We build racks for lasers, X-ray sources and test stages, and each rack needs its own small cooling unit.
We want a rack-mount thermoelectric liquid chiller that pumps coolant through the customer's load and holds its temperature.

1. We need 600 a year. It is a middle-priced laboratory product: reliability comes before the last saving, but tooling must suit this volume.
2. It fits a 3U space in a 19-inch rack to IEC 60297: panel 482.6 x 132.5 mm, slots 465.1 by 57.15 mm apart for M6, 450 mm between the posts. The rack has support rails. Nothing fixed to the unit reaches more than 650 mm behind the panel's front face.
3. It weighs 25 kg at most. It is pulled out by the front, and one handle alone must stand 400 N.
4. It removes at least 400 W with the coolant at room temperature, 25 °C.
5. It holds any set point from -5 to 45 °C within 0.2 K.
6. It delivers at least 3 L/min at open couplings. Customers connect 3/8-inch hoses at the rear, by couplings that shut when unplugged.
7. The coolant is inhibited water, with glycol when cold. Customers' loads have aluminium channels, so nothing it touches in the unit may make aluminium corrode.
8. It runs on 120 to 240 V through a standard C14 inlet and draws no more than 12 A at 120 V.
9. With coolant at 0 °C in a room at 22 °C and 50% humidity, no condensation may reach the electrical parts.
10. It is filled by hand without tools. Spilt coolant must not reach the mains parts.
11. No finger can reach a fan blade, and a fan can be exchanged without opening the coolant circuit.
12. It is set and read at the front, and by RS-232 or USB from a computer.

The designer's answer:

**What 400 W means in a 3U box**

The fans must carry away the customer's 400 W and everything drawn from the mains. At the 12 A limit that could be 1.44 kW; I plan for 1.22 kW, so about 1.6 kW goes into the air. I estimate 310 m³/h through the fins, which is about 104 W/K, so the air warms by about 16 K. The fins and their air path therefore get most of the box.

The coolant side is easier. At 3 L/min, 400 W changes the water by 1.9 K.

**Two heat pumps, one behind the other**

I use 24 Peltier modules, 40 x 40 mm, so 400 W is about 17 W each. They form two heat pumps. Each has a cold plate in the middle, six modules above and six below, and a finned sink on both outer sides.

Modules on one face only would need twice the plan area. At the same spacing that is four sink bases of 226 mm in a row, 904 mm, against 650 mm allowed. Two heat pumps side by side also fail: even on their short sides they take 452 mm in a 450 mm opening, with no room left for power supplies.

In tandem they fill a tunnel 258 mm wide on the left. The rear one breathes air that the front one has warmed by about 8 K. Returning coolant, the warmest in the loop, enters the rear plate first to offset part of this.

The height adds up from the middle: half a cold plate and a module seated 0.5 mm into its base make 7.5 mm, the base 8 mm, the fins 45 mm. Both sides together are 121 mm. Phenolic skids 3 mm thick carry the stack above the floor, and 3 mm remains under the cover.

**Fins that leave room for screws**

Each sink has four packs of folded 1050 aluminium, 0.4 mm thick at 3 mm pitch. The 16 packs give about 5.4 m² (85 fins x 2 faces x 44 x 45 mm x 16). Lanes 12 and 24 mm wide between the packs let a driver reach the clamp screws.

**Clamping without a heat bridge**

Screws from the hot bases into the cold plate would be simple. But 24 stainless M4 screws crossing a 3.5 mm gap could leak about 40 W per heat pump at 30 K. Instead, twelve M4 x 35 screws run from hot base to hot base and pass 2 mm clear of the cold tubes. Conical spring washers hold an estimated 1,100 N on each: 12 x 1,100 N over six modules is 1.4 MPa.

Closed-cell foam frames, squeezed from 10.4 to 7.5 mm, keep damp air off the modules. O-rings under the washers close the screw holes in the upper base, and threadlocker closes the threads in the lower one.

**A cold plate with no copper**

Copper tube pressed into a plate is a common choice, but item 7 rules it out. I braze each plate from aluminium: two extruded 6063 tubes with seven 4 mm bores, and milled 6061 headers. The faces are ground flat after brazing, from 8.4 to 8.0 mm, because furnace distortion would spoil the contact with the modules.

Bent 10 mm tubes lead through the divider to turned barbs. Apart from the couplings' valves, the barbs' 6.2 mm bore has the smallest flow area: 3 L/min runs there at 1.7 m/s, a velocity head of 1.4 kPa. The bought magnetic-drive pump gives 1 bar shut off. Other wetted parts are plastic, rubber, ceramic or stainless steel.

**Dry and wet sides of the bay**

A divider separates the air tunnel from a bay on the right. Two 48 V supplies stand against the right wall, and a sheet bracket walls them off from the hoses along the divider. The controller board sits on a shelf above the pump, so a leak there does not spray it.

Cold hoses, tubes, pump head, sensor heads and reservoir sides get 6 mm of closed-cell foam. With coolant at 0 °C, foam of 0.036 W/mK and 8 W/m²K outside, the surface is at 22 - 22 x 0.125/0.292 = 12.6 °C. The dew point is 11.1 °C.

Bare sensor heads would get wet, and the probe's steel head carries its own leads. So the foam closes over both heads, with sealant round the leads. On the reservoir it reaches up to the well's gasket.

Between vapour seal and divider, 11 mm of each tube would also stay bare. The sink bases stand 15 mm apart there, too close for 6 mm of foam all round. Slit foam blocks, 22 x 14 mm, leave 6 mm beside the tube and 2 mm above and below, 0.5 mm from the bases. Even with a base at only 22 °C, the foam facing it is at 22 x 0.056/0.075 = 16 °C. Sealant closes the blocks' joints.

The reservoir holds 0.48 L and has a hand cap in a notch of the bay cover. A walled well surrounds the filler, a foam gasket closes it against the cover, and a spout leads spills out through the rear panel. Dew on the reservoir's top leaves the same way.

**Current, both ways**

Six modules in series share 48 V, 8 V each, and take 5.5 A at most. Four such strings draw 1,056 W. With fans, pump and supply losses the unit is rated at 1,223 W, or 10.2 A at 120 V, behind a 12 A breaker. Relays reverse the current for heating, so no separate heater is needed. A sink thermostat and two plate cut-outs in series stop the module current without software.

**Fans at the back**

Two 119 mm fans on the rear panel pull air through the tunnel. From there they also draw the bay's air through slots in the divider, which front fans would not do. Their screws enter from outside, so a fan lifts out upwards while the rear panel and its couplings stay in place.

**Making 600 a year**

- Tray, covers, divider, panels and bracket are 5052 aluminium, laser cut, and bent where they need flanges. Sheet is 2 mm, the front panel 3 mm. This needs no press tools; it asks for one bend radius and clinched threads.
- Reservoir, base and cap are moulded in polypropylene, the bezel in ABS, the handles in glass-filled nylon. Necks, hose tails and bosses come out in one shot. Walls need draft, and the reservoir's side ports need slides in the tool.
- Headers and sink bases are milled, barbs turned.
- Modules, fans, guards, pump, supplies, touchscreen, sensors, couplings and hose are bought.

**Order of assembly**

1. Braze and grind the cold plates, bond the fins, stack and screw the heat pumps.
2. Fit the front panel to the tray, then lower in the heat pumps and the divider. Slide the heat pumps onto their link hose and screw them.
3. Fit the reservoir and pump as one wrapped unit, then the rear panel with its fans and couplings.
4. Clamp the last hoses and test for leaks before the slit foam blocks and sleeves close over the tubes and joints.
5. Fit supplies, shelf, board, handles, harnesses and covers.

**Check against the brief**

1. Volume: cutting, bending and milling suit 600 a year; whether the five moulds do isn't shown until their price is spread over the units. Cost: not costed. Reliability: not shown. One open module stops its string of six, so the lives of modules, pump and fans must be worked out from their makers' data.
2. Rack fit: met. The panel and slots are to the standard. The body is 442.5 mm wide over the screw heads on the left and the label on the right, against 450 mm. The cap tops out at 131.7 mm, under the panel's 132.5 mm, and the couplings end 583 mm behind the panel face, of 650 mm allowed.
3. Mass: 20 kg as specified, to be weighed. Handle: 400 N at mid-grip, taken as a simple beam over 76 mm, gives about 66 MPa in the cored section. Conditioned glass-filled nylon bears about 100 MPa, but the sum leaves out the 3 mm walls between the grip opening and the screw pockets. Those must be worked out too, and a pull test must confirm it.
4. 400 W: to be tested. I estimate 500 to 680 W. Clamp force and airflow are the uncertain inputs.
5. -5 to 45 °C within 0.2 K: to be tested.
6. 3 L/min: to be tested; estimate 3.8 L/min. The couplings are valved and of 3/8-inch size.
7. No copper or brass wetted: met. The stainless probe sits in a nylon tee and touches no aluminium. Corrosion over the years with the customer's load and coolant: to be tested.
8. Inlet and voltage range: met, by a C14 inlet rated 15 A at 125 V and supplies for 100 to 240 V. Current: 10.2 A at 120 V with a power factor near 1; it stays under 12 A down to a power factor of 0.85, to be tested with the bought supplies.
9. Condensation: to be tested with coolant at 0 °C, when the electrical parts must stay dry. The foam's surface is at 12.6 °C against a dew point of 11.1 °C, 1.5 K in hand, and it covers the sensor heads, the tubes up to the vapour seals and the reservoir up to its gasket. The well's floor and the spout stay bare. Dew on them leaves at the rear or drips behind the reservoir, clear of the electrical parts. The couplings stay bare from their panel nuts outward: inside, the hose sleeves reach their nuts, and outside they drip below the mains inlet. Damper rooms need a higher set point, and set points near -5 °C need a drier room.
10. Hand filling without tools: met on the bench, missed in a rack, where the ear screws and then the whole unit must come out first. The filler must move to the rear panel, where customers already reach the couplings, with its mouth above the full level and its spills kept off the mains inlet and the breaker. Spill path: to be tested by pouring.
11. Fingers: met. Guard gaps are 5.4 mm against a 12 mm test finger, and the 14 mm centre opening faces the fan's fixed hub. Fan exchange: met with the coolant circuit closed, though both covers come off because the fan's lead runs to the board.
12. Controls: a 3.5-inch touchscreen, a nine-pin serial socket and USB are in place. Setting and reading through them depends on firmware, which must be proven on all three before release.

One service cost stays open. A heat pump with one failed module is exchanged whole, and the buyer must be asked whether that is acceptable.

**A filler out of reach**

The model that follows still has the filler under the rack space above. Its move holds up release.

design.py (build123d, millimetres) builds the pieces and their assembly, and ends with product, the parts list, where each made piece names the folder of its shop programs. Its other words: bodies: what moves as one, the first standing still; joins: how the copies of a body hold; joints: a tree, each at 0 in the pose drawn; holds_by: the pair that keeps a setting, or hand, or load; order: each copy with the way it comes from, and how far; show: about six seconds of the product at work; comes_out: pulls right out; in_place: wound, tied or threaded where it sits; yearly: how many are made in a year; spec: the ratings, loads, sizes and flows of such a product; aside: pushed off its place meanwhile; harnesses: wires and cables with their ends, holds and runs, cut to length; fills: oil, gas, sand, potting or vacuum in a vessel, not drawn. Part 1 of 3:

FILE: design.py
from math import radians, tan

from build123d import *


LEFT, RIGHT, FRONT, BACK, DOWN, UP = (-1, 0, 0), (1, 0, 0), (0, -1, 0), (0, 1, 0), (0, 0, -1), (0, 0, 1)
BOTH = (-1, 1)
CUT = Mode.SUBTRACT
CLEAR = {3: 3.4, 4: 4.5}  # clearance holes, ISO 273
WIDE = 5.2  # for M4 where a bend lies between the holes that meet
CLINCH = {3: 4.2, 4: 5.4}  # holes for clinch nuts and standoffs
WASHER_T, SERRATED_T, NUT_H = 0.8, 0.5, 3.2  # M4: ISO 7089, DIN 6798, ISO 4032
SUNK = 2.24  # head to thread, ISO 10642
SUNK_HOLE = {3: 4, 4: 5}  # opened to leave a land under the countersink

# Front panel
PANEL_W, PANEL_H, PANEL_T = 482.6, 132.5, 3  # IEC 60297, 3U
RACK_X, RACK_Z, RACK_SLOT = 465.1, 57.15, 6.8  # IEC 60297, for M6; the chassis lies on the rack's support rails
AIR_D, AIR_X, FAN_PITCH = 116, (-145, -25), 105
GUARD_WIRE = 1.6
HANDLE_X, HANDLE_Z, HANDLE_PITCH = 208.5, 61, 94
HANDLE_L, HANDLE_W, HANDLE_H, HANDLE_SEAT, HANDLE_DRAFT = 112, 20, 37, 10, 2.3
GRIP_L, GRIP_GAP, GRIP_WALL = 76, 28, 3.5
LIMITER_D = 6  # steel sleeves take the screws' preload off the nylon
SCREEN_X, SCREEN_Z, SCREEN_W, SCREEN_H = 142, 86, 72, 54
BEZEL_W, BEZEL_H, BEZEL_T, BEZEL_RIM = 100, 80, 3, 8
BOSS_GRID, BOSS_D, SPACER_H, DISPLAY_T, PCB_T = (88, 52), 6, 6, 7.8, 1.6
NAMEPLATE, LABEL, FILM_T, FILM_R = (118, 26), (78, 106), 0.25, 2.5

# Chassis
T, BEND_R = 2, 2  # sheet and inside radius
SIDE, DEPTH, TOP = 220, 559, 131
REAR, LEDGE_Z, LEDGE_X = DEPTH - T, TOP - T, 207
SEAM_X, SEAM_GAP, COVER_X = 72, 1.5, 217
DIVIDER_X, RAIL = 40, (56, 80)  # the divider's tunnel face, and its rail under the seam
BAY_X = DIVIDER_X + T
LIP, HOOK, GATE = 12, 6, (11, 20)  # the covers' hooks drop through gates in the ledges
FLANGE, TAB_W, TAB_Z = 19.5, 16, 112
NOTCH_W, NOTCH_Y, NOTCH_R = 70, 471, 4
VENT_Y, VENT_Z, VENT_D, VENT_PITCH, VENT_GRID = 323, 65, 4, 6, (10, 19)

# Heat pump, about the middle of its cold plate
BASE_W, BASE_L, BASE_T = SIDE - T + DIVIDER_X, 226, 8
STACK_X, STACK_Y, STACK_Z = DIVIDER_X - BASE_W / 2, (133, 365), TOP / 2
MODULE, MODULE_T, LEAD_X, SEAT, SEAT_R, SEAT_T = 40, 4, 16, 42, 3, 0.5
COLUMNS, ROW = (-60, 0, 60), 34
SEATS = [(x, s * ROW) for s in BOTH for x in COLUMNS[::s]]  # in the order of the string
CLAMPS = [(x, y + s * 28) for x, y in SEATS for s in BOTH]
FLAT_L, FLAT_W, FLAT_T, BORES, BORE_D, BORE_PITCH = 182, 48, 8, 7, 4, 6
HEADER_H, HEADER_T, PORT_L, RETURN_L = 24, 13, 54, 132
SOCKET, CHAMBER, BRAZE_GAP = 6, (44, 6, 14), 0.2  # the gap of both sides together
RAW_T, LAND_L = FLAT_T + 0.4, 164  # as extruded, and what is ground flat after brazing
CROSS_D, CROSS_Z, CROSS_L, PLUG_L = 8, 12, 88, 6
TUBE_D, TUBE_WALL, TUBE_IN, ELBOW_R, ELBOW_TAIL, DROP_ANGLE = 10, 1, 7, 20, 19, 60
BARB_D, BARB_L, BARB_TIP, BARB_BORE, SPIGOT_L = 11, 6, 9, 6.2, 5
SPIGOT_D = TUBE_D - 2 * TUBE_WALL - BRAZE_GAP
LANE_X, LOW_Z = 63, 18  # the hoses run along the divider, with room for their foam
DROP, DROP_SLOT = STACK_Z - LOW_Z, 17
HEADER_X = FLAT_L / 2 - SOCKET
ELBOW_X = HEADER_X + HEADER_H - TUBE_IN
ELBOW_REACH = LANE_X - STACK_X - ELBOW_X
DROP_KNEE = DROP / tan(radians(DROP_ANGLE))
DROP_END = DROP_KNEE + ELBOW_R * tan(radians(DROP_ANGLE / 2)) + ELBOW_TAIL
ELBOW_PATH = [(0, 0), (ELBOW_R + ELBOW_TAIL, 0)]  # y and z in the lane, from the port
DROP_PATH = [(0, 0), (DROP_KNEE, -DROP), (DROP_END, -DROP)]
HOT_Z = FLAT_T / 2 + MODULE_T - SEAT_T
FIN_Z = HOT_Z + BASE_T
FIN_T, FIN_PITCH, FIN_H, FINS = 0.4, 3, 45, 85
PACK_L, PACK_Y = 44, (-90, -ROW, ROW, 90)  # lanes between the packs reach the screws
SEAL, SEAL_RIM, SEAL_FREE = (240, 222), 9, 10.4  # squeezed to HOT_Z
SEAL_NOTCHES = (-ROW, TUBE_D - 0.8), (0, 3.9), (ROW, TUBE_D - 0.8)  # round elbows and leads; the sealant between the leads is left out
CORD, GLAND_D, GLAND_L = 1.5, 6.4, 1.8  # O-rings on the clamp screws' plain shanks; threadlocker seals their tips
PROTECTOR, PLATE_SENSOR = (15, 7, 3.5), (10, 4, 2.5)
SPRING_H, FOIL_T = 1.2, 0.15
MOUNT_Y, EDGE_TAP, EDGE_DRILL = 96, 10, 13
SKID, SKID_PITCH, SKID_T = (25, 464), 200, STACK_Z - FIN_Z - FIN_H - T
FAN_X, FAN_S, FAN_T, FAN_FLANGE = (-140, -20), 119, 38, 5

# Coolant circuit
TANK_X, TANK_Y, TANK_TOP = 160, 506, 118.5
TANK_W, TANK_WALL, TANK_R, TANK_FOOT_D, TANK_FOOT_PITCH = 80, 3, 8, 9, 56
FOAM_T = 6
TANK_Z, WELD_LEDGE = T + FOAM_T + TANK_WALL, 2.5
TANK_H = TANK_TOP - TANK_Z
WELL_H, SPOUT_L, SPOUT_CUT = 8.5, 60, (78, 115)  # round the filler; width and sill of the spout's notch in the rear panel
GASKET_W, GASKET_L, GASKET_T = 7, REAR - 1 - NOTCH_Y, 3  # squeezed to 2 between well and cover
NECK_D, NECK_PITCH, NECK_H, NECK_BORE = 32, 3, 9.5, 25  # buttress thread, DIN 6063-1
LAND_D, LAND_H = 28, 1  # a narrow rim, so that a hand can squeeze the liner
CAP_D, CAP_H, CAP_T, CAP_RIBS, LINER_T, LINER_SQUEEZE = 40, 12.5, 2.5, 24, 1.5, 0.3
CAP_Z = TANK_TOP + NECK_H + LINER_T - LINER_SQUEEZE
HOSE_D, HOSE_BORE, HOSE_R, HOSE_ON, TAIL_L, TAIL_BORE = 16, 9.5, 75, 20, 22, 6.5  # 3/8 x 5/8 inch hose
HOSE_END, SLEEVE_D = TAIL_L - HOSE_ON, HOSE_D + 2 * FOAM_T
PUMP_X, PUMP_Y, PUMP_Z, VOLUTE_R, VOLUTE_L, MOTOR_L, FOOT_T, BUFFER_H = 174, 396, 38, 23, 22, 58, 3, 10
INLET, OUTLET, RETURN, TEE_NECK, TEE_WRAP = (LANE_X, LOW_Z), (90, 50), (136, 23), 14, 15
COUPLING_D, COUPLING_PITCH, COUPLING_IN, PANEL_NUT_H = 17.46, 1.058, 14, 4  # 11/16-24 panel thread
G14, G18 = (13.157, 1.337), (9.728, 0.907)  # ISO 228
LEVEL_Y, LEVEL_Z, LEVEL_BOSS, LEVEL_IN = -19, 76, 9, 8  # on the reservoir
SENSOR_H, LEAD_GAP = 9, (4, 8)  # a sensor's head, and its lead's way through the foam; the sealant there is left out

# Electrical parts
SUPPLY, SUPPLY_Y, SUPPLY_Z, SUPPLY_HOLES = (225, 124, 41), 180, (35.5, 97.5), (160, 25)
BRACKET_X, BRACKET_Y, BRACKET_TOP = SIDE - 2 * T - SUPPLY[1], (88, 292), 120
AUX, AUX_Y, AUX_Z, AUX_HOLES, LUG_T = (160, 46, 30), 185, 102, 172, 1.5
STEP, SUPPLY_BLOCKS, AUX_BLOCKS, POLE, REMOTE_Y = 17, (36, -6), (9, -13), 8, -42  # terminals
BOARD_X, BOARD_Y, BOARD_W, BOARD_L = 143.5, 392, 122, 114
BOARD_HOLES = [(x, y) for x in (-56, 0, 56) for y in (-52, 0, 52)]
PILLAR_X, PILLAR_GRID, PILLAR_H, PILLAR_TAP, STANDOFF_H = 156, (84, 126), 65, 10, 8
SHELF_Z = T + PILLAR_H
BOARD_Z = SHELF_Z + STANDOFF_H
MAINS_CUT, BREAKER_CUT, DATA_CUT = (27.5, 20), (30.2, 22.2), (19, 12)  # IEC 60320 C14, rocker, DE-9 and USB-B
MAINS_PITCH, DATA_PITCH, DATA_X, SOCKET_T = 40, 25, 210, 3
UNC4, POST_H, POST_TAP, POST_STUD, POST_FLATS, POST_NUT_H = (2.845, 0.635), 5.8, 5, 8, 4.75, 1.6  # screw locks 4-40, IEC 60807-3
EARTH_NUTS = (SERRATED_T, 4.5, 8.5)  # on a serrated washer, with a ring terminal between them
# Cable ties, along the divider and height: through holes where a hand reaches behind them, else on mounts
TIES = {"mains": ((484, 427), 114)}
MOUNTS, MOUNT_S, MOUNT_H = {"front modules": ((172, 315), 44), "screen": ((92, 200, 270), 36), "fans": ((468,), 96)}, 13, 4


def at(point, way=UP, x=None):
    """A place whose z axis points along way."""
    return Plane(origin=point, x_dir=x, z_dir=way).location


def off(places, z):
    return [p * Pos(0, 0, z) for p in places]


def behind(places, z):
    """The same places on the far side of a thickness z, facing away."""
    return [p * Pos(0, 0, -z) * Rot(180, 0, 0) for p in places]


def pair(places, pitch):
    return [p * Pos(s * pitch / 2, 0) for p in places for s in BOTH]


def four(places, x, y):
    return [p * Pos(s * x / 2, t * y / 2) for p in places for s in BOTH for t in BOTH]


# Places on the outside of the sheet that carries them
AIR_INLETS = [at((x, 0, PANEL_H / 2), FRONT, RIGHT) for x in AIR_X]
GUARD_SCREWS = four(AIR_INLETS, FAN_PITCH, FAN_PITCH)
HANDLES = [at((s * HANDLE_X, 0, HANDLE_Z), FRONT, UP) for s in BOTH]
HANDLE_SCREWS = pair(HANDLES, HANDLE_PITCH)
PANEL_SCREW = [at((52, 0, SCREEN_Z), FRONT)]
PANEL_STUDS = [at((s * HANDLE_X, 0, z), BACK) for s in BOTH for z in (72, 92)]  # flush under the paint
SCREEN = at((SCREEN_X, 0, SCREEN_Z), FRONT, RIGHT)
BOSSES = four([SCREEN], *BOSS_GRID)
SUPPLY_SCREWS = four([at((SIDE, SUPPLY_Y, z), RIGHT, BACK) for z in SUPPLY_Z], *SUPPLY_HOLES)
# Rear, left, floor and divider
FANS = [at((x, DEPTH, STACK_Z), BACK, RIGHT) for x in FAN_X]
FAN_SCREWS = four(FANS, FAN_PITCH, FAN_PITCH)
TAB_X = (TAB_W / 2 - COVER_X, BAY_X + 10, 111, COVER_X - TAB_W / 2)
COVER_SCREWS = [at((x, DEPTH, TAB_Z), BACK) for x in TAB_X]
REAR_SCREWS = [at((x, DEPTH, z), BACK) for x, z in ((TAB_X[0], 16), (TAB_X[3], 16), (TAB_X[1], 42))]
COUPLINGS = [at((x, DEPTH, z), BACK, RIGHT) for x, z in (INLET, OUTLET)]
MAINS, BREAKER, EARTH = (at((x, DEPTH, z), BACK, LEFT) for x, z in ((88, 82), (85, 111), (56, 64)))
SERIAL, USB = (at((DATA_X, DEPTH, z), BACK, UP) for z in (44, 84))
INLET_SCREWS, JACK_POSTS, USB_SCREWS = pair([MAINS], MAINS_PITCH), pair([SERIAL], DATA_PITCH), pair([USB], DATA_PITCH)
SINK_LEFT, SINK_RIGHT = (pair([at((x, y, STACK_Z - HOT_Z - BASE_T / 2), way, BACK) for y in STACK_Y], 2 * MOUNT_Y) for x, way in ((-SIDE, LEFT), (BAY_X, RIGHT)))
FLANGE_SCREWS = [at((x + 11.5, y, 0), DOWN) for x, ys in ((DIVIDER_X, (40, 280, 520)), (BRACKET_X, (110, 270))) for y in ys]
TANK_FEET = four([Pos()], TANK_FOOT_PITCH, TANK_FOOT_PITCH)
TANK_SCREWS = behind([Pos(TANK_X, TANK_Y) * p for p in TANK_FEET], 0)
FLOOR_SCREWS = FLANGE_SCREWS + TANK_SCREWS
BRACKET_SCREWS = behind(SUPPLY_SCREWS, SIDE - BRACKET_X)
FLOOR_EARTH = Pos(150, 318)
PUMP_FEET = four([Pos(0, -32)], 53, 28)
PUMP_STUDS = [Pos(PUMP_X, PUMP_Y) * p for p in PUMP_FEET]
PILLARS = four([Pos(PILLAR_X, BOARD_Y)], *PILLAR_GRID)
AUX_STUDS = pair([at((DIVIDER_X, AUX_Y, AUX_Z), RIGHT, BACK)], AUX_HOLES)
TIE_MOUNTS = [(y, z) for ys, z in MOUNTS.values() for y in ys]
AIR_SENSOR = at((BAY_X, 14, 104), RIGHT)
THERMOSTAT = at((DIVIDER_X, STACK_Y[1] + MOUNT_Y, STACK_Z + HOT_Z + BASE_T / 2), RIGHT)
GROMMET = at((BAY_X, 498, 90), RIGHT)
# Places inside
STACKS = [Pos(STACK_X, y, STACK_Z) for y in STACK_Y]
LAYERS = [p * Rot(turn, 0, 0) for p in STACKS for turn in (180, 0)]
PROTECTORS = [p * at((HEADER_X + PROTECTOR[0] / 2, ROW - PORT_L / 2, 0), FRONT, RIGHT) for p in STACKS]
PLATE_SENSORS = [p * at((HEADER_X + PLATE_SENSOR[0] / 2, PORT_L / 2 - ROW, 0), BACK, RIGHT) for p in STACKS]
ELBOWS = [p * Pos(ELBOW_X, ROW) for p in LAYERS[1:3]]
DROPS = [p * Pos(ELBOW_X, s * ROW) for p, s in zip(STACKS, BOTH)]
CROSS_HOLE = at((RETURN_L / 2, 0, -CROSS_Z), RIGHT)
SUPPLIES = [at((SIDE - T - SUPPLY[1] / 2, SUPPLY_Y, z - SUPPLY[2] / 2), UP, BACK) for z in SUPPLY_Z]
AUX_SUPPLY = at((BAY_X, AUX_Y, AUX_Z), RIGHT, BACK)
STANDOFFS = [Pos(BOARD_X + x, BOARD_Y + y, SHELF_Z) for x, y in BOARD_HOLES]
TANK, PUMP, TEE = Pos(TANK_X, TANK_Y, TANK_Z), Pos(PUMP_X, PUMP_Y, PUMP_Z), Pos(OUTLET[0], PUMP_Y, OUTLET[1])
PROBE_PORT = at((0, -TEE_NECK, 0), FRONT)
PROBE = TEE * PROBE_PORT
TANK_TAILS = [at((x - TANK_X, -TANK_W / 2, z - TANK_Z), FRONT, UP) for x, z in (RETURN, (PUMP_X, PUMP_Z))]  # air blown in at the outlet empties it by the low one
LEVEL_PORT = at((-TANK_W / 2 - LEVEL_BOSS, LEVEL_Y, LEVEL_Z), LEFT)
PUMP_TAILS = [at((0, VOLUTE_L / 2, 0), BACK, UP), at((-VOLUTE_R, 0, OUTLET[1] - PUMP_Z), LEFT, UP)]
TEE_TAILS = off([at((0, 0, 0), way, UP) for way in (RIGHT, BACK)], HOSE_D / 2)
ELBOW_TAILS, DROP_TAILS = (off([p * at((ELBOW_REACH, *path[-1]), BACK, ear) for p in places], BARB_L - TAIL_L)
                           for places, path, ear in ((ELBOWS, ELBOW_PATH, RIGHT), (DROPS, DROP_PATH, (1, 0, 2))))
PLATE_TAILS = [DROP_TAILS[1], *ELBOW_TAILS[::-1], DROP_TAILS[0]]  # rear plate first, against the air
COUPLING_TAILS = [at((x, DEPTH - COUPLING_IN, z), FRONT, UP) for x, z in (INLET, OUTLET)]
RETURN_BENDS = [(LANE_X, 345, LOW_Z), (RETURN[0], 402, RETURN[1])]
# The roots of the hose tails, in the order of flow
TAILS = [COUPLING_TAILS[0], *PLATE_TAILS, *[TANK * p for p in TANK_TAILS], *[PUMP * p for p in PUMP_TAILS], *[TEE * p for p in TEE_TAILS], COUPLING_TAILS[1]]


def rod(d, z0, z1, places=(Pos(),), mode=Mode.ADD):
    with Locations(*off(places, (z0 + z1) / 2)):
        Cylinder(d / 2, abs(z1 - z0), mode=mode)


def slab(size, z0, z1, places=(Pos(),), mode=Mode.ADD):
    with Locations(*off(places, (z0 + z1) / 2)):
        Box(*size, abs(z1 - z0), mode=mode)


def block(xs, ys, zs, mode=Mode.ADD):
    slab((abs(xs[1] - xs[0]), abs(ys[1] - ys[0])), *zs, [Pos(sum(xs) / 2, sum(ys) / 2)], mode)


def hexagon(flats, z0, z1, mode=Mode.ADD, turn=0):
    with BuildSketch(Plane.XY.offset(z0)) as section:
        RegularPolygon(flats / 2, 6, major_radius=False, rotation=turn)
    extrude(section.sketch, z1 - z0, mode=mode)


def taper(d0, d1, z0, z1, places=(Pos(),), mode=Mode.ADD):
    with Locations(*off(places, (z0 + z1) / 2)):
        Cone(d0 / 2, d1 / 2, z1 - z0, mode=mode)


def drill(d, depth, places):
    rod(d, -depth, 0, places, CUT)
    taper(0, d, -depth - 0.3 * d, -depth, places, CUT)


def pierce(places, d):
    rod(d, -PANEL_T - T, T, places, CUT)


def flange(corner, inward, way, width, leg, relief=0):
    """Folds a flange at a sheet's edge; corner is the middle of the fold's outside."""
    plane = Plane(corner, inward, Vector(inward).cross(Vector(way)))
    outside = BEND_R + T
    slab((2 * outside, 2 * T), -width / 2, width / 2, [plane.location], CUT)
    if relief:
        slab((2 * outside + T, 2 * T), -relief / 2, relief / 2, [plane.offset(s * (width + relief) / 2).location for s in BOTH], CUT)
    with BuildSketch(plane) as section:
        with BuildLine():
            Polyline((0, outside), (0, leg), (T, leg), (T, outside))
            RadiusArc((T, outside), (outside, T), -BEND_R)
            Line((outside, T), (outside, 0))
            RadiusArc((outside, 0), (0, outside), outside)
        make_face()
    extrude(section.sketch, width / 2, both=True)


# ---- Sheet metal, about the chassis datum
def make_tray(countersunk=True):
    middle, length = (PANEL_T + REAR) / 2, REAR - PANEL_T
    with BuildPart() as tray:
        block((-SIDE, SIDE), (PANEL_T, REAR), (0, T))
        for s in BOTH:
            inward = (-s, 0, 0)
            flange((s * SIDE, middle, 0), inward, UP, length, LEDGE_Z)
            flange((s * SIDE, middle, LEDGE_Z), DOWN, inward, length, SIDE - LEDGE_X)
            flange((s * SIDE, PANEL_T, HANDLE_Z + 1), BACK, inward, 111, 17.5, relief=T)
            for z in (16.5, TAB_Z):
                flange((s * SIDE, REAR, z), FRONT, inward, 20, FLANGE, relief=T)
            block((s * LEDGE_X, s * (LEDGE_X + HOOK + 1)), GATE, (LEDGE_Z - T, LEDGE_Z), CUT)
        slab((9, 10), 0, 5, four([Pos(0, middle)], 2 * SIDE, length), CUT)  # corner reliefs
        pierce(HANDLE_SCREWS + COVER_SCREWS[::3] + REAR_SCREWS[:2], CLINCH[4])
        pierce([*PUMP_STUDS, *PILLARS, FLOOR_EARTH], 4)
        pierce(SINK_LEFT + behind(PANEL_STUDS, 0), WIDE)
        pierce(SUPPLY_SCREWS + FLOOR_SCREWS, SUNK_HOLE[3])
        if countersunk:
            with Locations(*SUPPLY_SCREWS, *FLOOR_SCREWS):
                CounterSinkHole(SUNK_HOLE[3] / 2, 3 * SUNK / 2, T, 90)
        with BuildSketch(Plane((SIDE, VENT_Y, VENT_Z), BACK, RIGHT)):
            with GridLocations(VENT_PITCH, VENT_PITCH, *VENT_GRID):
                Circle(VENT_D / 2)
        extrude(amount=-T, mode=CUT)
    return tray.part


def make_divider():
    with BuildPart() as divider:
        block((DIVIDER_X, BAY_X), (PANEL_T, REAR), (T, LEDGE_Z))
        block((DIVIDER_X, BAY_X), (PANEL_T, GATE[1]), (TOP - LIP - 3, TOP), CUT)
        flange((DIVIDER_X, (PANEL_T + REAR) / 2, T), UP, RIGHT, REAR - PANEL_T, FLANGE)
        flange((DIVIDER_X, (GATE[1] + REAR) / 2, LEDGE_Z), DOWN, RIGHT, REAR - GATE[1], RAIL[1] - DIVIDER_X)
        block((RAIL[0] + HOOK + 1, RAIL[1] - HOOK - 1), GATE, (LEDGE_Z - T, LEDGE_Z))
        block(RAIL, (PANEL_T, GATE[0]), (LEDGE_Z - T, LEDGE_Z))
        block((RAIL[1], RAIL[1] + T), (GATE[1], GATE[1] + TAB_W), (LEDGE_Z - T, LEDGE_Z))
        flange((RAIL[1] + 2 * T + BEND_R, GATE[1] + TAB_W / 2, LEDGE_Z), LEFT, DOWN, TAB_W, 10)  # stops the bay cover at its gates
        block((RAIL[1] - 3, RAIL[1]), BRACKET_Y, (LEDGE_Z - T, LEDGE_Z), CUT)  # lets the supplies in on their bracket
        flange((DIVIDER_X, PANEL_T, SCREEN_Z), BACK, RIGHT, 20, FLANGE + 1, relief=T)
        for p in (COVER_SCREWS[1], REAR_SCREWS[2]):
            flange((DIVIDER_X, REAR, p.position.Z), FRONT, RIGHT, 20, FLANGE + 1, relief=T)
        pierce([*PANEL_SCREW, COVER_SCREWS[1], REAR_SCREWS[2], AIR_SENSOR], CLINCH[4])
        pierce(FLANGE_SCREWS, CLINCH[3])
        pierce(SINK_RIGHT, WIDE)
        pierce(AUX_STUDS, 3)
        pierce([GROMMET, THERMOSTAT], 16)
        with BuildSketch(Plane.YZ.offset(DIVIDER_X)):
            with Locations(*[(y, STACK_Z) for y in STACK_Y]):
                RectangleRounded(2 * (ROW + ELBOW_R + ELBOW_TAIL + BARB_L + 2), 2 * HOT_Z - 1, 4)  # elbows and leads
            with Locations(*[(p.position.Y, STACK_Z) for p in DROPS]):  # the drop tubes pass as the divider goes in
                SlotCenterPoint((DROP_KNEE / 2, -DROP / 2), DROP_PATH[1], DROP_SLOT)
                SlotCenterPoint(((DROP_KNEE + DROP_END + BARB_L) / 2, -DROP), DROP_PATH[1], DROP_SLOT)
            with Locations((14, 40), (STACK_Y[0] - 62, 104), (STACK_Y[0] - 62, 30), (STACK_Y[0] + 62, 30)):
                SlotOverall(34, 12, rotation=90)  # the fans draw the bay's air through these
            with Locations(*[(y, z) for ys, z in TIES.values() for y in ys]), GridLocations(0, 8, 1, 2):
                Circle(2)
        extrude(amount=T, mode=CUT)
    return divider.part


def make_front_panel():
    with BuildPart() as panel:
        with BuildSketch(Plane((0, 0, PANEL_H / 2), RIGHT, FRONT)):
            RectangleRounded(PANEL_W, PANEL_H, 2)
            with GridLocations(PANEL_W, RACK_Z, 2, 2):
                SlotCenterToCenter(PANEL_W - RACK_X + 2, RACK_SLOT, mode=CUT)
        extrude(amount=-PANEL_T)
        pierce(AIR_INLETS, AIR_D)
        pierce(HANDLE_SCREWS, WIDE)
        pierce(behind(PANEL_STUDS, 0), 4)
        pierce(BOSSES, BOSS_D + 0.8)
        slab((SCREEN_W + 4, SCREEN_H + 6), -PANEL_T, 0, [SCREEN], CUT)
        with Locations(*GUARD_SCREWS, *PANEL_SCREW):
            CounterSinkHole(SUNK_HOLE[4] / 2, 4 * SUNK / 2, PANEL_T, 90)
    return panel.part


def make_rear_panel():
    with BuildPart() as panel:
        with BuildSketch(Plane.XZ.offset(-DEPTH)):
            with Locations((0, LEDGE_Z / 2 - 1)):
                RectangleRounded(2 * SIDE, LEDGE_Z - BEND_R, BEND_R + T)
            with Locations((TANK_X, TOP)):
                RectangleRounded(SPOUT_CUT[0], 2 * (TOP - SPOUT_CUT[1]), 1, mode=CUT)
        extrude(amount=T)
        pierce(FANS, AIR_D)
        pierce([EARTH], CLEAR[4])
        pierce(REAR_SCREWS + COVER_SCREWS + FAN_SCREWS, WIDE)
        pierce([COVER_SCREWS[2]], CLINCH[4])
        pierce(INLET_SCREWS + JACK_POSTS + USB_SCREWS, CLEAR[3])
        pierce(COUPLINGS, 18)
        for size, places in ((MAINS_CUT, [MAINS]), (DATA_CUT, [SERIAL, USB])):
            slab(size, -T, 0, places, CUT)
        slab((BREAKER_CUT[0] + 0.2, BREAKER_CUT[1]), -T, 0, [BREAKER], CUT)  # longer for its snaps in a 2 mm panel
    return panel.part


def cover(edges, ledges, tabs):
    front, middle, span = PANEL_T + 1, sum(ledges) / 2, ledges[1] - ledges[0]
    block(edges, (front + BEND_R + T, DEPTH), (LEDGE_Z, TOP))
    flange((middle, front, TOP), BACK, DOWN, span - 4, LIP)
    block((ledges[0] - HOOK, ledges[1] + HOOK), (front, front + T), (TOP - LIP, LEDGE_Z - T - 0.4))  # hooks
    for x in tabs:
        flange((x, DEPTH + T, TOP), FRONT, DOWN, TAB_W, TOP - TAB_Z + 7, relief=T)
    pierce(COVER_SCREWS, WIDE)


def make_tunnel_cover():
    with BuildPart() as lid:
        cover((-COVER_X, SEAM_X - SEAM_GAP / 2), (-LEDGE_X, RAIL[0]), TAB_X[:2])
        for places, d in ((AIR_INLETS, AIR_D), (GUARD_SCREWS, 10.5)):  # the lip clears the guards
            pierce(off(places, -PANEL_T), d)
    return lid.part


def make_bay_cover():
    with BuildPart() as lid:
        cover((SEAM_X + SEAM_GAP / 2, COVER_X), (RAIL[1], LEDGE_X), TAB_X[2:])
        with BuildSketch(Plane.XY.offset(LEDGE_Z)), Locations((TANK_X, DEPTH)):
            RectangleRounded(NOTCH_W, 2 * (DEPTH - NOTCH_Y), NOTCH_R)
        extrude(amount=T, mode=CUT)
    return lid.part


def make_supply_bracket():  # carries the supplies' inner sides and walls them off from the hoses
    with BuildPart() as bracket:
        block((BRACKET_X, BRACKET_X + T), BRACKET_Y, (T, BRACKET_TOP))
        fillet(bracket.edges().filter_by(Axis.X).group_by(Axis.Z)[-1], 4)
        flange((BRACKET_X, sum(BRACKET_Y) / 2, T), UP, RIGHT, BRACKET_Y[1] - BRACKET_Y[0], FLANGE)
        pierce(BRACKET_SCREWS, 3.6)
        pierce(FLANGE_SCREWS, CLINCH[3])
    return bracket.part


def make_skid():  # the heat pumps slide on two of these, at the height of their screws
    with BuildPart() as skid:
        slab(SKID, 0, SKID_T)
    return skid.part


def make_shelf():  # keeps splashes from the pump off the board
    with BuildPart() as shelf:
        with BuildSketch():
            RectangleRounded(BOARD_W + 2, BOARD_L + 4, 3)
            with Locations((PILLAR_X - BOARD_X, 0)), GridLocations(PILLAR_GRID[0], 0, 2, 1):
                SlotCenterToCenter(PILLAR_GRID[1], 12, rotation=90)  # by these ears it comes off with the board on it
        extrude(amount=T)
        pierce([Pos(*p) for p in BOARD_HOLES], CLINCH[3])
        pierce([Pos(-BOARD_X, -BOARD_Y) * p for p in PILLARS], CLEAR[4])
    return shelf.part


def film(size):
    with BuildPart() as label:
        with BuildSketch():
            RectangleRounded(*size, FILM_R)
        extrude(amount=FILM_T)
    return label.part


def make_nameplate():
    return film(NAMEPLATE)


def make_rating_label():
    return film(LABEL)


# ---- Mouldings
def make_handle():
    end, inner, feet = HANDLE_L / 2, GRIP_L / 2, pair([Pos()], HANDLE_PITCH)
    with BuildPart() as handle:
        with BuildSketch():
            Rectangle(HANDLE_L + 4, HANDLE_W)
        extrude(amount=HANDLE_H, taper=HANDLE_DRAFT)
        with BuildSketch(Plane.XZ):
            Polygon((-end, 0), (end, 0), (end - 0.3, 12), (inner + 3, HANDLE_H), (-inner - 3, HANDLE_H), (0.3 - end, 12), align=None)
            fillet(vertices().filter_by_position(Axis.Y, 1, HANDLE_H), 8)
        extrude(amount=HANDLE_W, both=True, mode=Mode.INTERSECT)
        fillet([e for e in handle.edges() if e.center().Z > 1 and abs(e.center().Y) > 1], 2.5)
        with BuildSketch(Plane.XZ):
            Trapezoid(GRIP_L, GRIP_GAP, 88, align=(Align.CENTER, Align.MIN))
            fillet(vertices().group_by(Axis.Y)[-1], 4)
        extrude(amount=HANDLE_W, both=True, mode=CUT)
        with BuildSketch(Plane.XY.offset(GRIP_GAP - 6)):
            RectangleRounded(GRIP_L - 2, 11, 2)
        extrude(amount=HANDLE_H - GRIP_WALL - GRIP_GAP + 6, taper=2, mode=CUT)  # cored grip
        with BuildSketch(Plane.XY.offset(HANDLE_H)), Locations(*feet):
            RectangleRounded(13.5, 13.5, 5)
        extrude(amount=HANDLE_SEAT - HANDLE_H, taper=1, mode=CUT)
        with BuildSketch(), Locations(*feet):
            RectangleRounded(13, 14.5, 2)
        extrude(amount=HANDLE_SEAT - 3, taper=2, mode=CUT)  # cored feet
        taper(9.4, 9.8, 0, HANDLE_SEAT, feet)
        taper(LIMITER_D + 0.1, LIMITER_D + 0.3, 0, HANDLE_SEAT, feet, CUT)
    return handle.part


def make_bezel():
    bosses, length = four([Pos()], *BOSS_GRID), PANEL_T + SPACER_H - 0.5
    with BuildPart() as bezel:
        with BuildSketch():
            RectangleRounded(BEZEL_W, BEZEL_H, 1.5)
        extrude(amount=BEZEL_T, taper=1.5)
        with BuildSketch(Plane.XY.offset(1)):
            Rectangle(SCREEN_W, SCREEN_H)
        with BuildSketch(Plane.XY.offset(BEZEL_T)):
            Rectangle(BEZEL_W - 2 * BEZEL_RIM, BEZEL_H - 2 * BEZEL_RIM)
        loft(mode=CUT)
        slab((SCREEN_W, SCREEN_H), 0, 1, mode=CUT)
        taper(BOSS_D - 0.3, BOSS_D, -length, 0, bosses)
        taper(2.45, 2.3, -length, 0.8, bosses, CUT)
    return bezel.part


def tank_hollow():
    with BuildPart() as hollow:
        with BuildSketch():
            RectangleRounded(TANK_W - 2 * TANK_WALL, TANK_W - 2 * TANK_WALL, TANK_R - TANK_WALL)
        extrude(amount=TANK_H - TANK_WALL, taper=1)
        fillet(hollow.edges().group_by(Axis.Z)[-1], 1)
        taper(NECK_BORE + 0.5, NECK_BORE, TANK_H - TANK_WALL, TANK_H + NECK_H)
    return hollow.part


def tail_pad(tail, reach=0):
    """The wall under a hose tail draws downward, so that the mould can part at the barb."""
    height = tail.position.Z
    with BuildPart() as pad:
        for drop in (0, height):
            with BuildSketch(Plane(tail * Pos(-drop, 0, (height - drop) / 100 + reach / 2 - 1) * Rot(0, 90, 0))):
                Rectangle(2.4 + reach, 14 + drop / 25)
        loft()
    return pad.part


def make_reservoir(tapped=True):
    with BuildPart() as tank:
        with BuildSketch():
            Rectangle(TANK_W, SPOUT_L, align=(Align.CENTER, Align.MIN))
        extrude(amount=TANK_H + WELL_H, taper=1)
        split(bisect_by=Plane((0, TANK_W / 2, TANK_H - TANK_WALL)).rotated((1, 0, 0)))  # the spout leads spills out through the rear panel
        with BuildSketch():
            RectangleRounded(TANK_W, TANK_W, TANK_R)
        extrude(amount=TANK_H + WELL_H, taper=1)
        with BuildSketch(Plane.XY.offset(TANK_H + WELL_H)), Locations((0, DEPTH - TANK_Y)):
            RectangleRounded(NOTCH_W + 1, 2 * (DEPTH - NOTCH_Y) + 1, NOTCH_R)
        extrude(amount=-WELL_H, taper=1, mode=CUT)  # the well shuts the cover's notch off from the bay
        rod(NECK_D, TANK_H, TANK_H + NECK_H - LAND_H)
        rod(LAND_D, TANK_H, TANK_H + NECK_H)
        add([tail_pad(tail) for tail in TANK_TAILS])
        rod(TUBE_D, 0, TAIL_L - BARB_L, TANK_TAILS)
        taper(TUBE_D + 3, TUBE_D + 2, -TANK_WALL, HOSE_END, TANK_TAILS)
        taper(BARB_D, HOSE_BORE, TAIL_L - BARB_L, TAIL_L, TANK_TAILS)  # barbs
        taper(20.4, 20, -LEVEL_BOSS - TANK_WALL, 0, [LEVEL_PORT])
        add(tank_hollow(), mode=CUT)
        taper(TAIL_BORE - 0.2, TAIL_BORE + 0.4, -2 * TANK_WALL, TAIL_L, TANK_TAILS, CUT)
        taper(11, 11.4, -LEVEL_BOSS - 2 * TANK_WALL, 0, [LEVEL_PORT], CUT)
        if tapped:
            rod(G14[0], -LEVEL_BOSS - 2 * TANK_WALL, 0, [LEVEL_PORT], CUT)
    return tank.part


def make_reservoir_base():
    inside, sole = TANK_W - 2 * TANK_WALL - 0.4, T - TANK_Z
    with BuildPart() as base:
        with BuildSketch():
            RectangleRounded(TANK_W + 2 * WELD_LEDGE, TANK_W + 2 * WELD_LEDGE, TANK_R + WELD_LEDGE)
        extrude(amount=-TANK_WALL, taper=2)
        with BuildSketch():
            RectangleRounded(inside, inside, 5)
        extrude(amount=2, taper=3)  # the tongue locates the reservoir for welding
        with BuildSketch(Plane.XY.offset(2)):
            RectangleRounded(inside - 3.4, inside - 3.4, 3.3)
        extrude(amount=-2, taper=3, mode=CUT)
        taper(TANK_FOOT_D - 0.3, TANK_FOOT_D, sole, -TANK_WALL, TANK_FEET)
        taper(4, 3.88, sole, -TANK_WALL, TANK_FEET, CUT)  # for heat-set inserts M3
    return base.part


def make_well_gasket():
    with BuildPart() as gasket:
        with BuildSketch():
            RectangleRounded(NOTCH_W + 2 * GASKET_W, 2 * (GASKET_L + GASKET_W), NOTCH_R)
            RectangleRounded(NOTCH_W, 2 * GASKET_L, NOTCH_R, mode=CUT)
            split(bisect_by=Plane.XZ)
        extrude(amount=-GASKET_T)
    return gasket.part


def make_cap():
    with BuildPart() as cap:
        taper(CAP_D, CAP_D - 0.6, CAP_T - CAP_H, CAP_T)
        fillet(cap.edges().sort_by(Axis.Z)[-1], 2)
        taper(2.4, 2, CAP_T - CAP_H, -0.5, PolarLocations(CAP_D / 2 - 0.2, CAP_RIBS, 180 / CAP_RIBS).locations)  # ribs for wet fingers
        rod(NECK_D, CAP_T - CAP_H, 0, mode=CUT)
    return cap.part


def make_cap_liner():
    with BuildPart() as liner:
        rod(NECK_D + 0.6, -LINER_T, 0)
    return liner.part


def make_vapour_seal():  # closed-cell EPDM sponge, drawn at its free height
    with BuildPart() as seal:
        with BuildSketch():
            RectangleRounded(*SEAL, SEAL_RIM + 4)
        extrude(amount=SEAL_FREE, taper=2)
        with BuildSketch(Plane.XY.offset(SEAL_FREE)):
            RectangleRounded(SEAL[0] - 2 * SEAL_RIM, SEAL[1] - 2 * SEAL_RIM, 4)
        extrude(amount=-SEAL_FREE, taper=2, mode=CUT)
        for y, d in SEAL_NOTCHES:
            rod(d, -2 * SEAL_RIM, 1, [at((SEAL[0] / 2, y, 0), RIGHT)], CUT)
    return seal.part


# ---- Cold plate and heat sinks
def make_flat_tube():
    with BuildPart() as tube:
        with BuildSketch(Plane.YZ):
            SlotOverall(FLAT_W, RAW_T)
            with GridLocations(BORE_PITCH, 0, BORES, 1):
                Circle(BORE_D / 2, mode=CUT)
        extrude(amount=FLAT_L / 2, both=True)
        slab((LAND_L, FLAT_W), FLAT_T / 2, RAW_T, [Pos(), Rot(180, 0, 0)], CUT)
    return tube.part


def header(length, sockets):
    slab((length, HEADER_T), -HEADER_H, 0)
    for long, wide, deep in ((FLAT_W + BRAZE_GAP, RAW_T + BRAZE_GAP, SOCKET), CHAMBER):
        with BuildSketch() as pockets, Locations(*[(x, 0) for x in sockets]):
            SlotOverall(long, wide)
        extrude(pockets.sketch, -deep, mode=CUT)


def make_port_header():
    with BuildPart() as port:
        header(PORT_L, [0])
        rod(TUBE_D - 2 * TUBE_WALL, -HEADER_H, 2 - CHAMBER[2], mode=CUT)
        rod(TUBE_D + BRAZE_GAP, -HEADER_H, TUBE_IN - HEADER_H, mode=CUT)
    return port.part


def make_return_header():
    with BuildPart() as turn:
        header(RETURN_L, [-ROW, ROW])
        drill(CROSS_D + BRAZE_GAP, CROSS_L, [CROSS_HOLE])
    return turn.part


def make_header_plug():
    with BuildPart() as plug:
        rod(CROSS_D, -PLUG_L, 0)
    return plug.part


def pipe(points, d, bore, radius):
    with BuildPart() as tube:
        with BuildLine() as path:
            FilletPolyline(*points, radius=radius) if len(points) > 2 else Line(*points)
        with BuildSketch(Plane(origin=points[0], z_dir=Vector(points[1]) - Vector(points[0]))):
            Circle(d / 2)
            Circle(bore / 2, mode=CUT)
        sweep(path=path.wire())
    return tube.part


def bent_tube(path):
    return pipe([(0, 0, 0), *[(ELBOW_REACH, *p) for p in path]], TUBE_D, TUBE_D - 2 * TUBE_WALL, ELBOW_R)


def make_elbow():
    return bent_tube(ELBOW_PATH)


def make_drop_tube():
    return bent_tube(DROP_PATH)


def make_hose_barb():
    with BuildPart() as barb:
        rod(SPIGOT_D, -SPIGOT_L, 0)
        taper(BARB_D, BARB_TIP, 0, BARB_L)
        rod(BARB_BORE, -SPIGOT_L, BARB_L, mode=CUT)
    return barb.part


def sink_base(hole, edge_holes, glands=()):
    with BuildPart() as base:
        slab((BASE_W, BASE_L), 0, BASE_T)
        with BuildSketch(), Locations(*SEATS):
            RectangleRounded(SEAT, SEAT, SEAT_R)
        extrude(amount=SEAT_T, mode=CUT)  # flat seats that locate the modules
        rod(hole, 0, BASE_T, [Pos(*p) for p in CLAMPS], CUT)
        rod(4, -EDGE_TAP, 0, edge_holes, CUT)
        rod(3.3, -EDGE_DRILL, 0, edge_holes, CUT)
        if glands:
            drill(GLAND_D, GLAND_L, glands)
    return base.part


BASE_MOUNTS = [at((s * BASE_W / 2, t * MOUNT_Y, BASE_T / 2), (s, 0, 0)) for s in BOTH for t in BOTH]
GLANDS = [Pos(x, y, BASE_T) for x, y in CLAMPS]


def make_lower_sink_base():
    return sink_base(4, BASE_MOUNTS)


def make_upper_sink_base():
    return sink_base(CLEAR[4], BASE_MOUNTS[-1:], GLANDS)


def make_fin_pack():
    low, high = FIN_T, FIN_H - FIN_T
    near, far = [], []
    for k in range(FINS):
        left, right = k * FIN_PITCH - FIN_T / 2, k * FIN_PITCH + FIN_T / 2
        if k % 2:
            near += [(right, FIN_H), (right, low)]
            far += [(left, high), (left, 0)]
        else:
            near += [(left, low if k else 0), (left, FIN_H)]
            far += [(right, 0), (right, high if k < FINS - 1 else FIN_H)]
    with BuildPart() as pack:
        with BuildSketch(Plane.XZ):
            Polygon(*far, *near[::-1], align=None)
        extrude(amount=-PACK_L)
    return pack.part


def make_controller_board():
    with BuildPart() as board:
        slab((BOARD_W, BOARD_L), 0, PCB_T)
        pierce([Pos(*p) for p in BOARD_HOLES], 3.2)
    return board.part


def make_guard():
    r, corner = GUARD_WIRE / 2, FAN_PITCH / 2**0.5
    with BuildPart() as guard:
        eyes = four([Pos()], FAN_PITCH, FAN_PITCH)
        rod(5 + 2 * GUARD_WIRE, 0, GUARD_WIRE, eyes)
        rod(5, 0, GUARD_WIRE, eyes, CUT)
        rod(GUARD_WIRE - 0.1, 6.5, corner - 3, [at((0, 0, r), (s, t, 0), DOWN) for s in BOTH for t in BOTH])
        with BuildSketch(Plane.XZ), Locations(*[(7.8 + 6.8 * k, r + 1.1) for k in range(8)]):
            Circle(r - 0.1)
        revolve(axis=Axis.Z)
    return guard.part


def make_fan_frame():
    with BuildPart() as frame:
        with BuildSketch(Plane.XY, Plane.XY.offset(FAN_T - FAN_FLANGE)):
            RectangleRounded(FAN_S, FAN_S, 6)
        extrude(amount=FAN_FLANGE)
        rod(FAN_S - 0.4, 0, FAN_T)
        rod(AIR_D - 1, 0, FAN_T, mode=CUT)
        rod(54, 0, 4.5)
        slab((AIR_D, 4.6), 0, 4.5, [Pos(), Rot(0, 0, 90)])
        rod(4.3, 0, FAN_T, four([Pos()], FAN_PITCH, FAN_PITCH), CUT)
    return frame.part


def make_fan_rotor():
    with BuildPart() as blade:
        for r, chord, lean in ((22, 28, 50), (51, 44, 32)):
            with BuildSketch(Plane((r, 0, 21), BACK, RIGHT)):
                Rectangle(chord, 1.4, rotation=lean)
        loft()
    with BuildPart() as rotor:
        rod(54, 4.9, FAN_T - 0.5)
        with PolarLocations(0, 5):
            add(blade.part)
    return rotor.part


def make_module():
    with BuildPart() as module:
        slab((MODULE, MODULE), 0, 0.8, [Pos(), Pos(0, 0, MODULE_T - 0.8)])
        slab((MODULE - 0.4, MODULE - 0.4), 0, MODULE_T)
    return module.part


def capsule(size):
    with BuildPart() as case:
        slab(size[:2], 0, size[2])
    return case.part


def make_foil():
    with BuildPart() as foil:
        slab((BASE_W - 2, FOIL_T), -FIN_Z, FIN_Z)
    return foil.part


def make_touchscreen():
    back = -PANEL_T - SPACER_H
    with BuildPart() as screen:
        slab((SCREEN_W + 3, SCREEN_H + 5), back, back + DISPLAY_T)
        slab((96, 62), back - PCB_T, back)
        slab((12.4, 5.8), back - PCB_T - 7, back)
        rod(3.2, back - PCB_T, back, four([Pos()], *BOSS_GRID), CUT)
    return screen.part


def hose_tails(places):
    rod(HOSE_BORE, -3, TAIL_L, places)
    taper(TUBE_D + 0.6, HOSE_BORE, TAIL_L - BARB_L, TAIL_L, places)
    rod(TAIL_BORE, -12, TAIL_L, places, CUT)


def make_pump():
    axis, foot = [at((0, 0, 0), BACK)], T + BUFFER_H - PUMP_Z
    with BuildPart() as pump:
        rod(2 * VOLUTE_R, -VOLUTE_L / 2, VOLUTE_L / 2, axis)
        rod(40, -MOTOR_L, 0, axis)
        rod(14, -15, 0, PUMP_TAILS[1:])
        block((-32, 32), (-53, -11), (foot, foot + FOOT_T))
        block((-10, 10), (-53, -11), (foot, 0))
        rod(2 * VOLUTE_R - 8, -6, 6, axis, CUT)
        hose_tails(PUMP_TAILS)
        rod(CLEAR[4], foot, foot + FOOT_T, PUMP_FEET, CUT)
    return pump.part


def make_buffer():
    with BuildPart() as buffer:
        rod(15, 0, BUFFER_H)
        rod(4, BUFFER_H, BUFFER_H + 10)
        rod(4, 0, 5, mode=CUT)
    return buffer.part


def make_tee():
    with BuildPart() as tee:
        rod(HOSE_D, -TEE_NECK - HOSE_D / 2, 0, [PROBE_PORT])
        hose_tails(TEE_TAILS)
        rod(G18[0], -TEE_NECK - 5, 0, [PROBE_PORT], CUT)
    return tee.part


def sensor(thread, length, flats, tip, reach):
    with BuildPart() as body:
        hexagon(flats, 0, 5)
        rod(flats - 2, 5, SENSOR_H)
        rod(thread, -length, 0)
        rod(tip, -reach, 0)
    return body.part


def make_coupling():
    with BuildPart() as body:
        hexagon(21, 0, 5)
        rod(20.5, 5, 24)
        rod(COUPLING_D, -COUPLING_IN, 0)
        hose_tails(behind([Pos()], COUPLING_IN))
        rod(11.5, -4, 24, mode=CUT)
        slab((22, 17.2), 19.9, 21.1, mode=CUT)
    return body.part


def make_coupling_latch():
    with BuildPart() as latch:
        block((-10, 14), (-8.5, 8.5), (20, 21))
        block((13, 14), (-8.5, 8.5), (9, 21))
        rod(12, 20, 21, [Pos(1.5, 0)], CUT)
    return latch.part


def hose(k, *bends, ends=(HOSE_END, HOSE_END), size=(HOSE_D, HOSE_BORE)):
    first, last = ((p * Pos(0, 0, z)).position for p, z in zip(TAILS[2 * k:], ends))
    return pipe([first, *bends, last], *size, HOSE_R)


def sleeve(k, *bends, start=HOSE_END, end=HOSE_END):
    return hose(k, *bends, ends=(start, end), size=(SLEEVE_D, HOSE_D))


def tube_sleeve(path):
    """From the divider to the hose."""
    *corners, (y, z) = path
    lane = [(ELBOW_REACH, *p) for p in (*corners, (y + BARB_L - HOSE_ON, z))]
    return pipe([(ELBOW_REACH + BAY_X - LANE_X, 0, 0), *lane], TUBE_D + 2 * FOAM_T, TUBE_D, ELBOW_R)


def make_tube_block():
    """Round a cold tube between the sink bases, from the vapour seal to the tube's sleeve."""
    ends, along = (SEAL[0] / 2 - ELBOW_X, ELBOW_REACH + BAY_X - LANE_X), [at((0, 0, 0), RIGHT, BACK)]
    with BuildPart() as foam:
        slab((TUBE_D + 2 * FOAM_T, 2 * HOT_Z - 1), *ends, along)
        rod(TUBE_D, *ends, along, CUT)
    return foam.part


def make_reservoir_wrap():
    with BuildPart() as wrap:
        for foam, mode in ((FOAM_T, Mode.ADD), (0, CUT)):
            with BuildSketch() as plan:
                RectangleRounded(TANK_W + 2 * foam, TANK_W + 2 * foam, TANK_R + foam)
            extrude(plan.sketch, TANK_H + WELL_H - 1.5, taper=1, mode=mode)  # up to the well's gasket
            extrude(plan.sketch, -TANK_WALL - foam, mode=mode)
        block((1.5 - TANK_W / 2, TANK_W / 2 - 1.5), (TANK_W / 2 - TANK_R, SPOUT_L), (TANK_H - TANK_WALL - 0.5, TANK_H + WELL_H), CUT)  # the spout
        rod(20.4 + 2 * FOAM_T, -LEVEL_BOSS, SENSOR_H + FOAM_T, [LEVEL_PORT])  # over the level switch's head
        add(make_reservoir_base(), mode=CUT)
        rod(TANK_FOOT_D + 0.2, T - TANK_Z, 0, TANK_FEET, CUT)
        rod(HOSE_D, -TANK_WALL, TAIL_L, TANK_TAILS, CUT)
        rod(20.4, -LEVEL_BOSS - TANK_WALL, SENSOR_H, [LEVEL_PORT], CUT)
        taper(*LEAD_GAP, SENSOR_H, SENSOR_H + FOAM_T, [LEVEL_PORT], CUT)
    return wrap.part


def make_pump_wrap():
    """Round the suction hose, the pump's head, the pump hose, the tee and its probe's head."""
    head, branch, run = [at(PUMP.position, BACK)], [at(TEE.position, RIGHT)], [at(TEE.position, BACK)]
    with BuildPart() as wrap:
        for foam, mode in ((FOAM_T, Mode.ADD), (0, CUT)):
            rod(2 * (VOLUTE_R + foam), -VOLUTE_L / 2, VOLUTE_L / 2 + foam, head, mode)
            rod(HOSE_D + 2 * foam, 0, TANK_Y - TANK_W / 2 - FOAM_T - PUMP_Y, head, mode)
            rod(HOSE_D + 2 * foam, 0, PUMP_X - OUTLET[0] - HOSE_D / 2 - 2 * foam, branch, mode)
            rod(HOSE_D + 2 * foam + 0.4, -TEE_NECK - SENSOR_H - foam, TEE_WRAP, run, mode)
        taper(*LEAD_GAP, SENSOR_H, SENSOR_H + FOAM_T, [PROBE], CUT)
    return wrap.part


def make_hose_clamp():
    with BuildPart() as clamp:
        rod(HOSE_D + 0.4, -3.5, 3.5)
        block((0, HOSE_D / 2 + 3), (-3, 3), (-3.5, 3.5))
        rod(HOSE_D - 0.8, -3.5, 3.5, mode=CUT)  # as closed
    return clamp.part


def make_tie_mount():
    with BuildPart() as mount:
        slab((MOUNT_S, MOUNT_S), 0, 1.5)
        slab((7, 4), 0, MOUNT_H)
        slab((4, 4), 1.5, MOUNT_H - 1, mode=CUT)
    return mount.part


def supply_case(size, blocks):
    """A case with two barrier blocks on its step: live, neutral, earth; plus, minus."""
    length, width, height = size
    slab((length, width), 0, LUG_T)
    slab((length - STEP, width), 0, height, [Pos(-STEP / 2, 0)])
    for y, poles in zip(blocks, (3, 2)):
        slab((STEP - 2, poles * POLE + 1), 0, height / 2, [Pos((length - STEP) / 2, y)])
        slab((STEP - 2, 1), 0, height / 2 + 6, [Pos((length - STEP) / 2, y + (k - poles / 2) * POLE) for k in range(poles + 1)])


SUPPLY_THREADS = four([at((0, s * SUPPLY[1] / 2, SUPPLY[2] / 2), (0, s, 0), RIGHT) for s in BOTH], *SUPPLY_HOLES)
REMOTE = at((SUPPLY[0] / 2 - STEP, REMOTE_Y, SUPPLY[2] / 2), RIGHT, BACK)


def make_module_supply():
    with BuildPart() as supply:
        supply_case(SUPPLY, SUPPLY_BLOCKS)
        slab((7.4, 5.8), 0, 7, [REMOTE])
        rod(36, -2, 0, pair([at((-SUPPLY[0] / 2, 0, SUPPLY[2] / 2), LEFT, BACK)], 60), CUT)  # its fans
        rod(3, -5, 0, SUPPLY_THREADS, CUT)
    return supply.part


def make_auxiliary_supply():
    with BuildPart() as supply:
        supply_case(AUX, AUX_BLOCKS)
        slab((AUX_HOLES + 10, 12), 0, LUG_T)
        rod(4, 0, LUG_T, pair([Pos()], AUX_HOLES), CUT)
    return supply.part


def socket(cut, pitch, depth, size=(32, 15), hole=CLEAR[3]):
    with BuildSketch() as plate:
        RectangleRounded(*size, 3)
    extrude(plate.sketch, SOCKET_T)
    slab((cut[0] - 0.4, cut[1] - 0.4), -depth, 0)
    rod(hole, 0, SOCKET_T, pair([Pos()], pitch), CUT)


MAINS_PINS = {"L": (-7, -2), "N": (7, -2), "E": (0, 2)}
BREAKER_TABS = (-7, 7), 11


def make_mains_inlet():
    pins = [Pos(*p) for p in MAINS_PINS.values()]
    with BuildPart() as inlet:
        socket(MAINS_CUT, MAINS_PITCH, 16, (50, 24))
        with Locations(*pair([Pos(0, 0, SOCKET_T)], MAINS_PITCH)):
            CounterSinkHole(CLEAR[3] / 2, 3 * SUNK / 2, SOCKET_T, 90)
        with BuildSketch(Plane.XY.offset(SOCKET_T)):
            Rectangle(24.6, 16.6)
            chamfer(vertices().group_by(Axis.Y)[-1], 5)
        extrude(amount=-16.5, mode=CUT)
        slab((2, 4), -14, 1.5, pins)
        slab((0.8, 6.3), -24, -16, pins)
    return inlet.part


def make_serial_socket():
    with BuildPart() as serial:
        socket(DATA_CUT, DATA_PITCH, 6)
        with BuildSketch(Plane.XY.offset(SOCKET_T)):
            Trapezoid(16.9, 7.9, 80)
            fillet(vertices(), 2)
        extrude(amount=6)
        rod(1.1, SOCKET_T, 9, [Pos((k - 4) * 1.385, 1.42 if k % 2 else -1.42) for k in range(9)], CUT)
    return serial.part


def make_usb_socket():
    with BuildPart() as usb:
        socket(DATA_CUT, DATA_PITCH, 11, hole=3)
        slab((8.5, 7.8), -6, SOCKET_T, mode=CUT)
        slab((5.6, 3.2), -6, 2)
    return usb.part

def make_breaker():
    long, wide = BREAKER_CUT
    with BuildPart() as housing:
        slab((32, 25), 0, 2.2)
        slab((long - 0.3, wide - 0.3), -17, 0)
        with BuildSketch(Plane.XZ):
            Polygon((long / 2 - 0.2, -T), (long / 2 - 0.2, -11), (long / 2 + 0.6, -T), align=None)
            mirror(about=Plane.YZ)
        extrude(amount=5, both=True)
        slab((long - 2.3, wide - 1.7), -6, 2.2, mode=CUT)
        slab((0.8, 6.3), -26, -17, [Pos(x, s * BREAKER_TABS[1] / 2) for x in BREAKER_TABS[0] for s in BOTH])
    return housing.part


def make_rocker():
    with BuildPart() as rocker:
        with BuildSketch(Plane.XZ):
            Polygon((0, 1.4), (-13.3, 3.3), (-13.6, -2), (13.6, -2), (13.3, 3.3), align=None, rotation=8)
        extrude(amount=BREAKER_CUT[1] / 2 - 0.9, both=True)
    return rocker.part


def make_grommet():
    with BuildPart() as grommet:
        rod(21, 0, 2, [Pos(), Pos(0, 0, -T - 2)])
        rod(16, -T, 0)
        rod(12, -T - 2, 2, mode=CUT)
    return grommet.part


# ---- Standard parts
def screw(standard, d, length):
    with BuildPart() as bolt:
        rod(d, -length, 0)
        if standard == "ISO10642":
            top = 0
            taper(d, SUNK * d, (1 - SUNK) * d / 2, 0)
        elif standard == "ISO4762":
            top = d
            rod(1.75 * d, 0, top)
        else:
            top = (0.55 if standard == "ISO7380" else 0.83) * d
            rod(1.9 * d, 0, top)
            fillet(bolt.edges().sort_by(Axis.Z)[-1], 0.45 * d)
        hexagon(3 if standard == "ISO4762" else round(d + 1) / 2, top - 0.4 * d, top, CUT)
    return bolt.part


def nut(d, flats, height, collar=0):
    with BuildPart() as body:
        hexagon(flats, 0, height)
        rod(flats - 0.5, 0, height + collar)
        rod(d, 0, height + collar, mode=CUT)
    return body.part
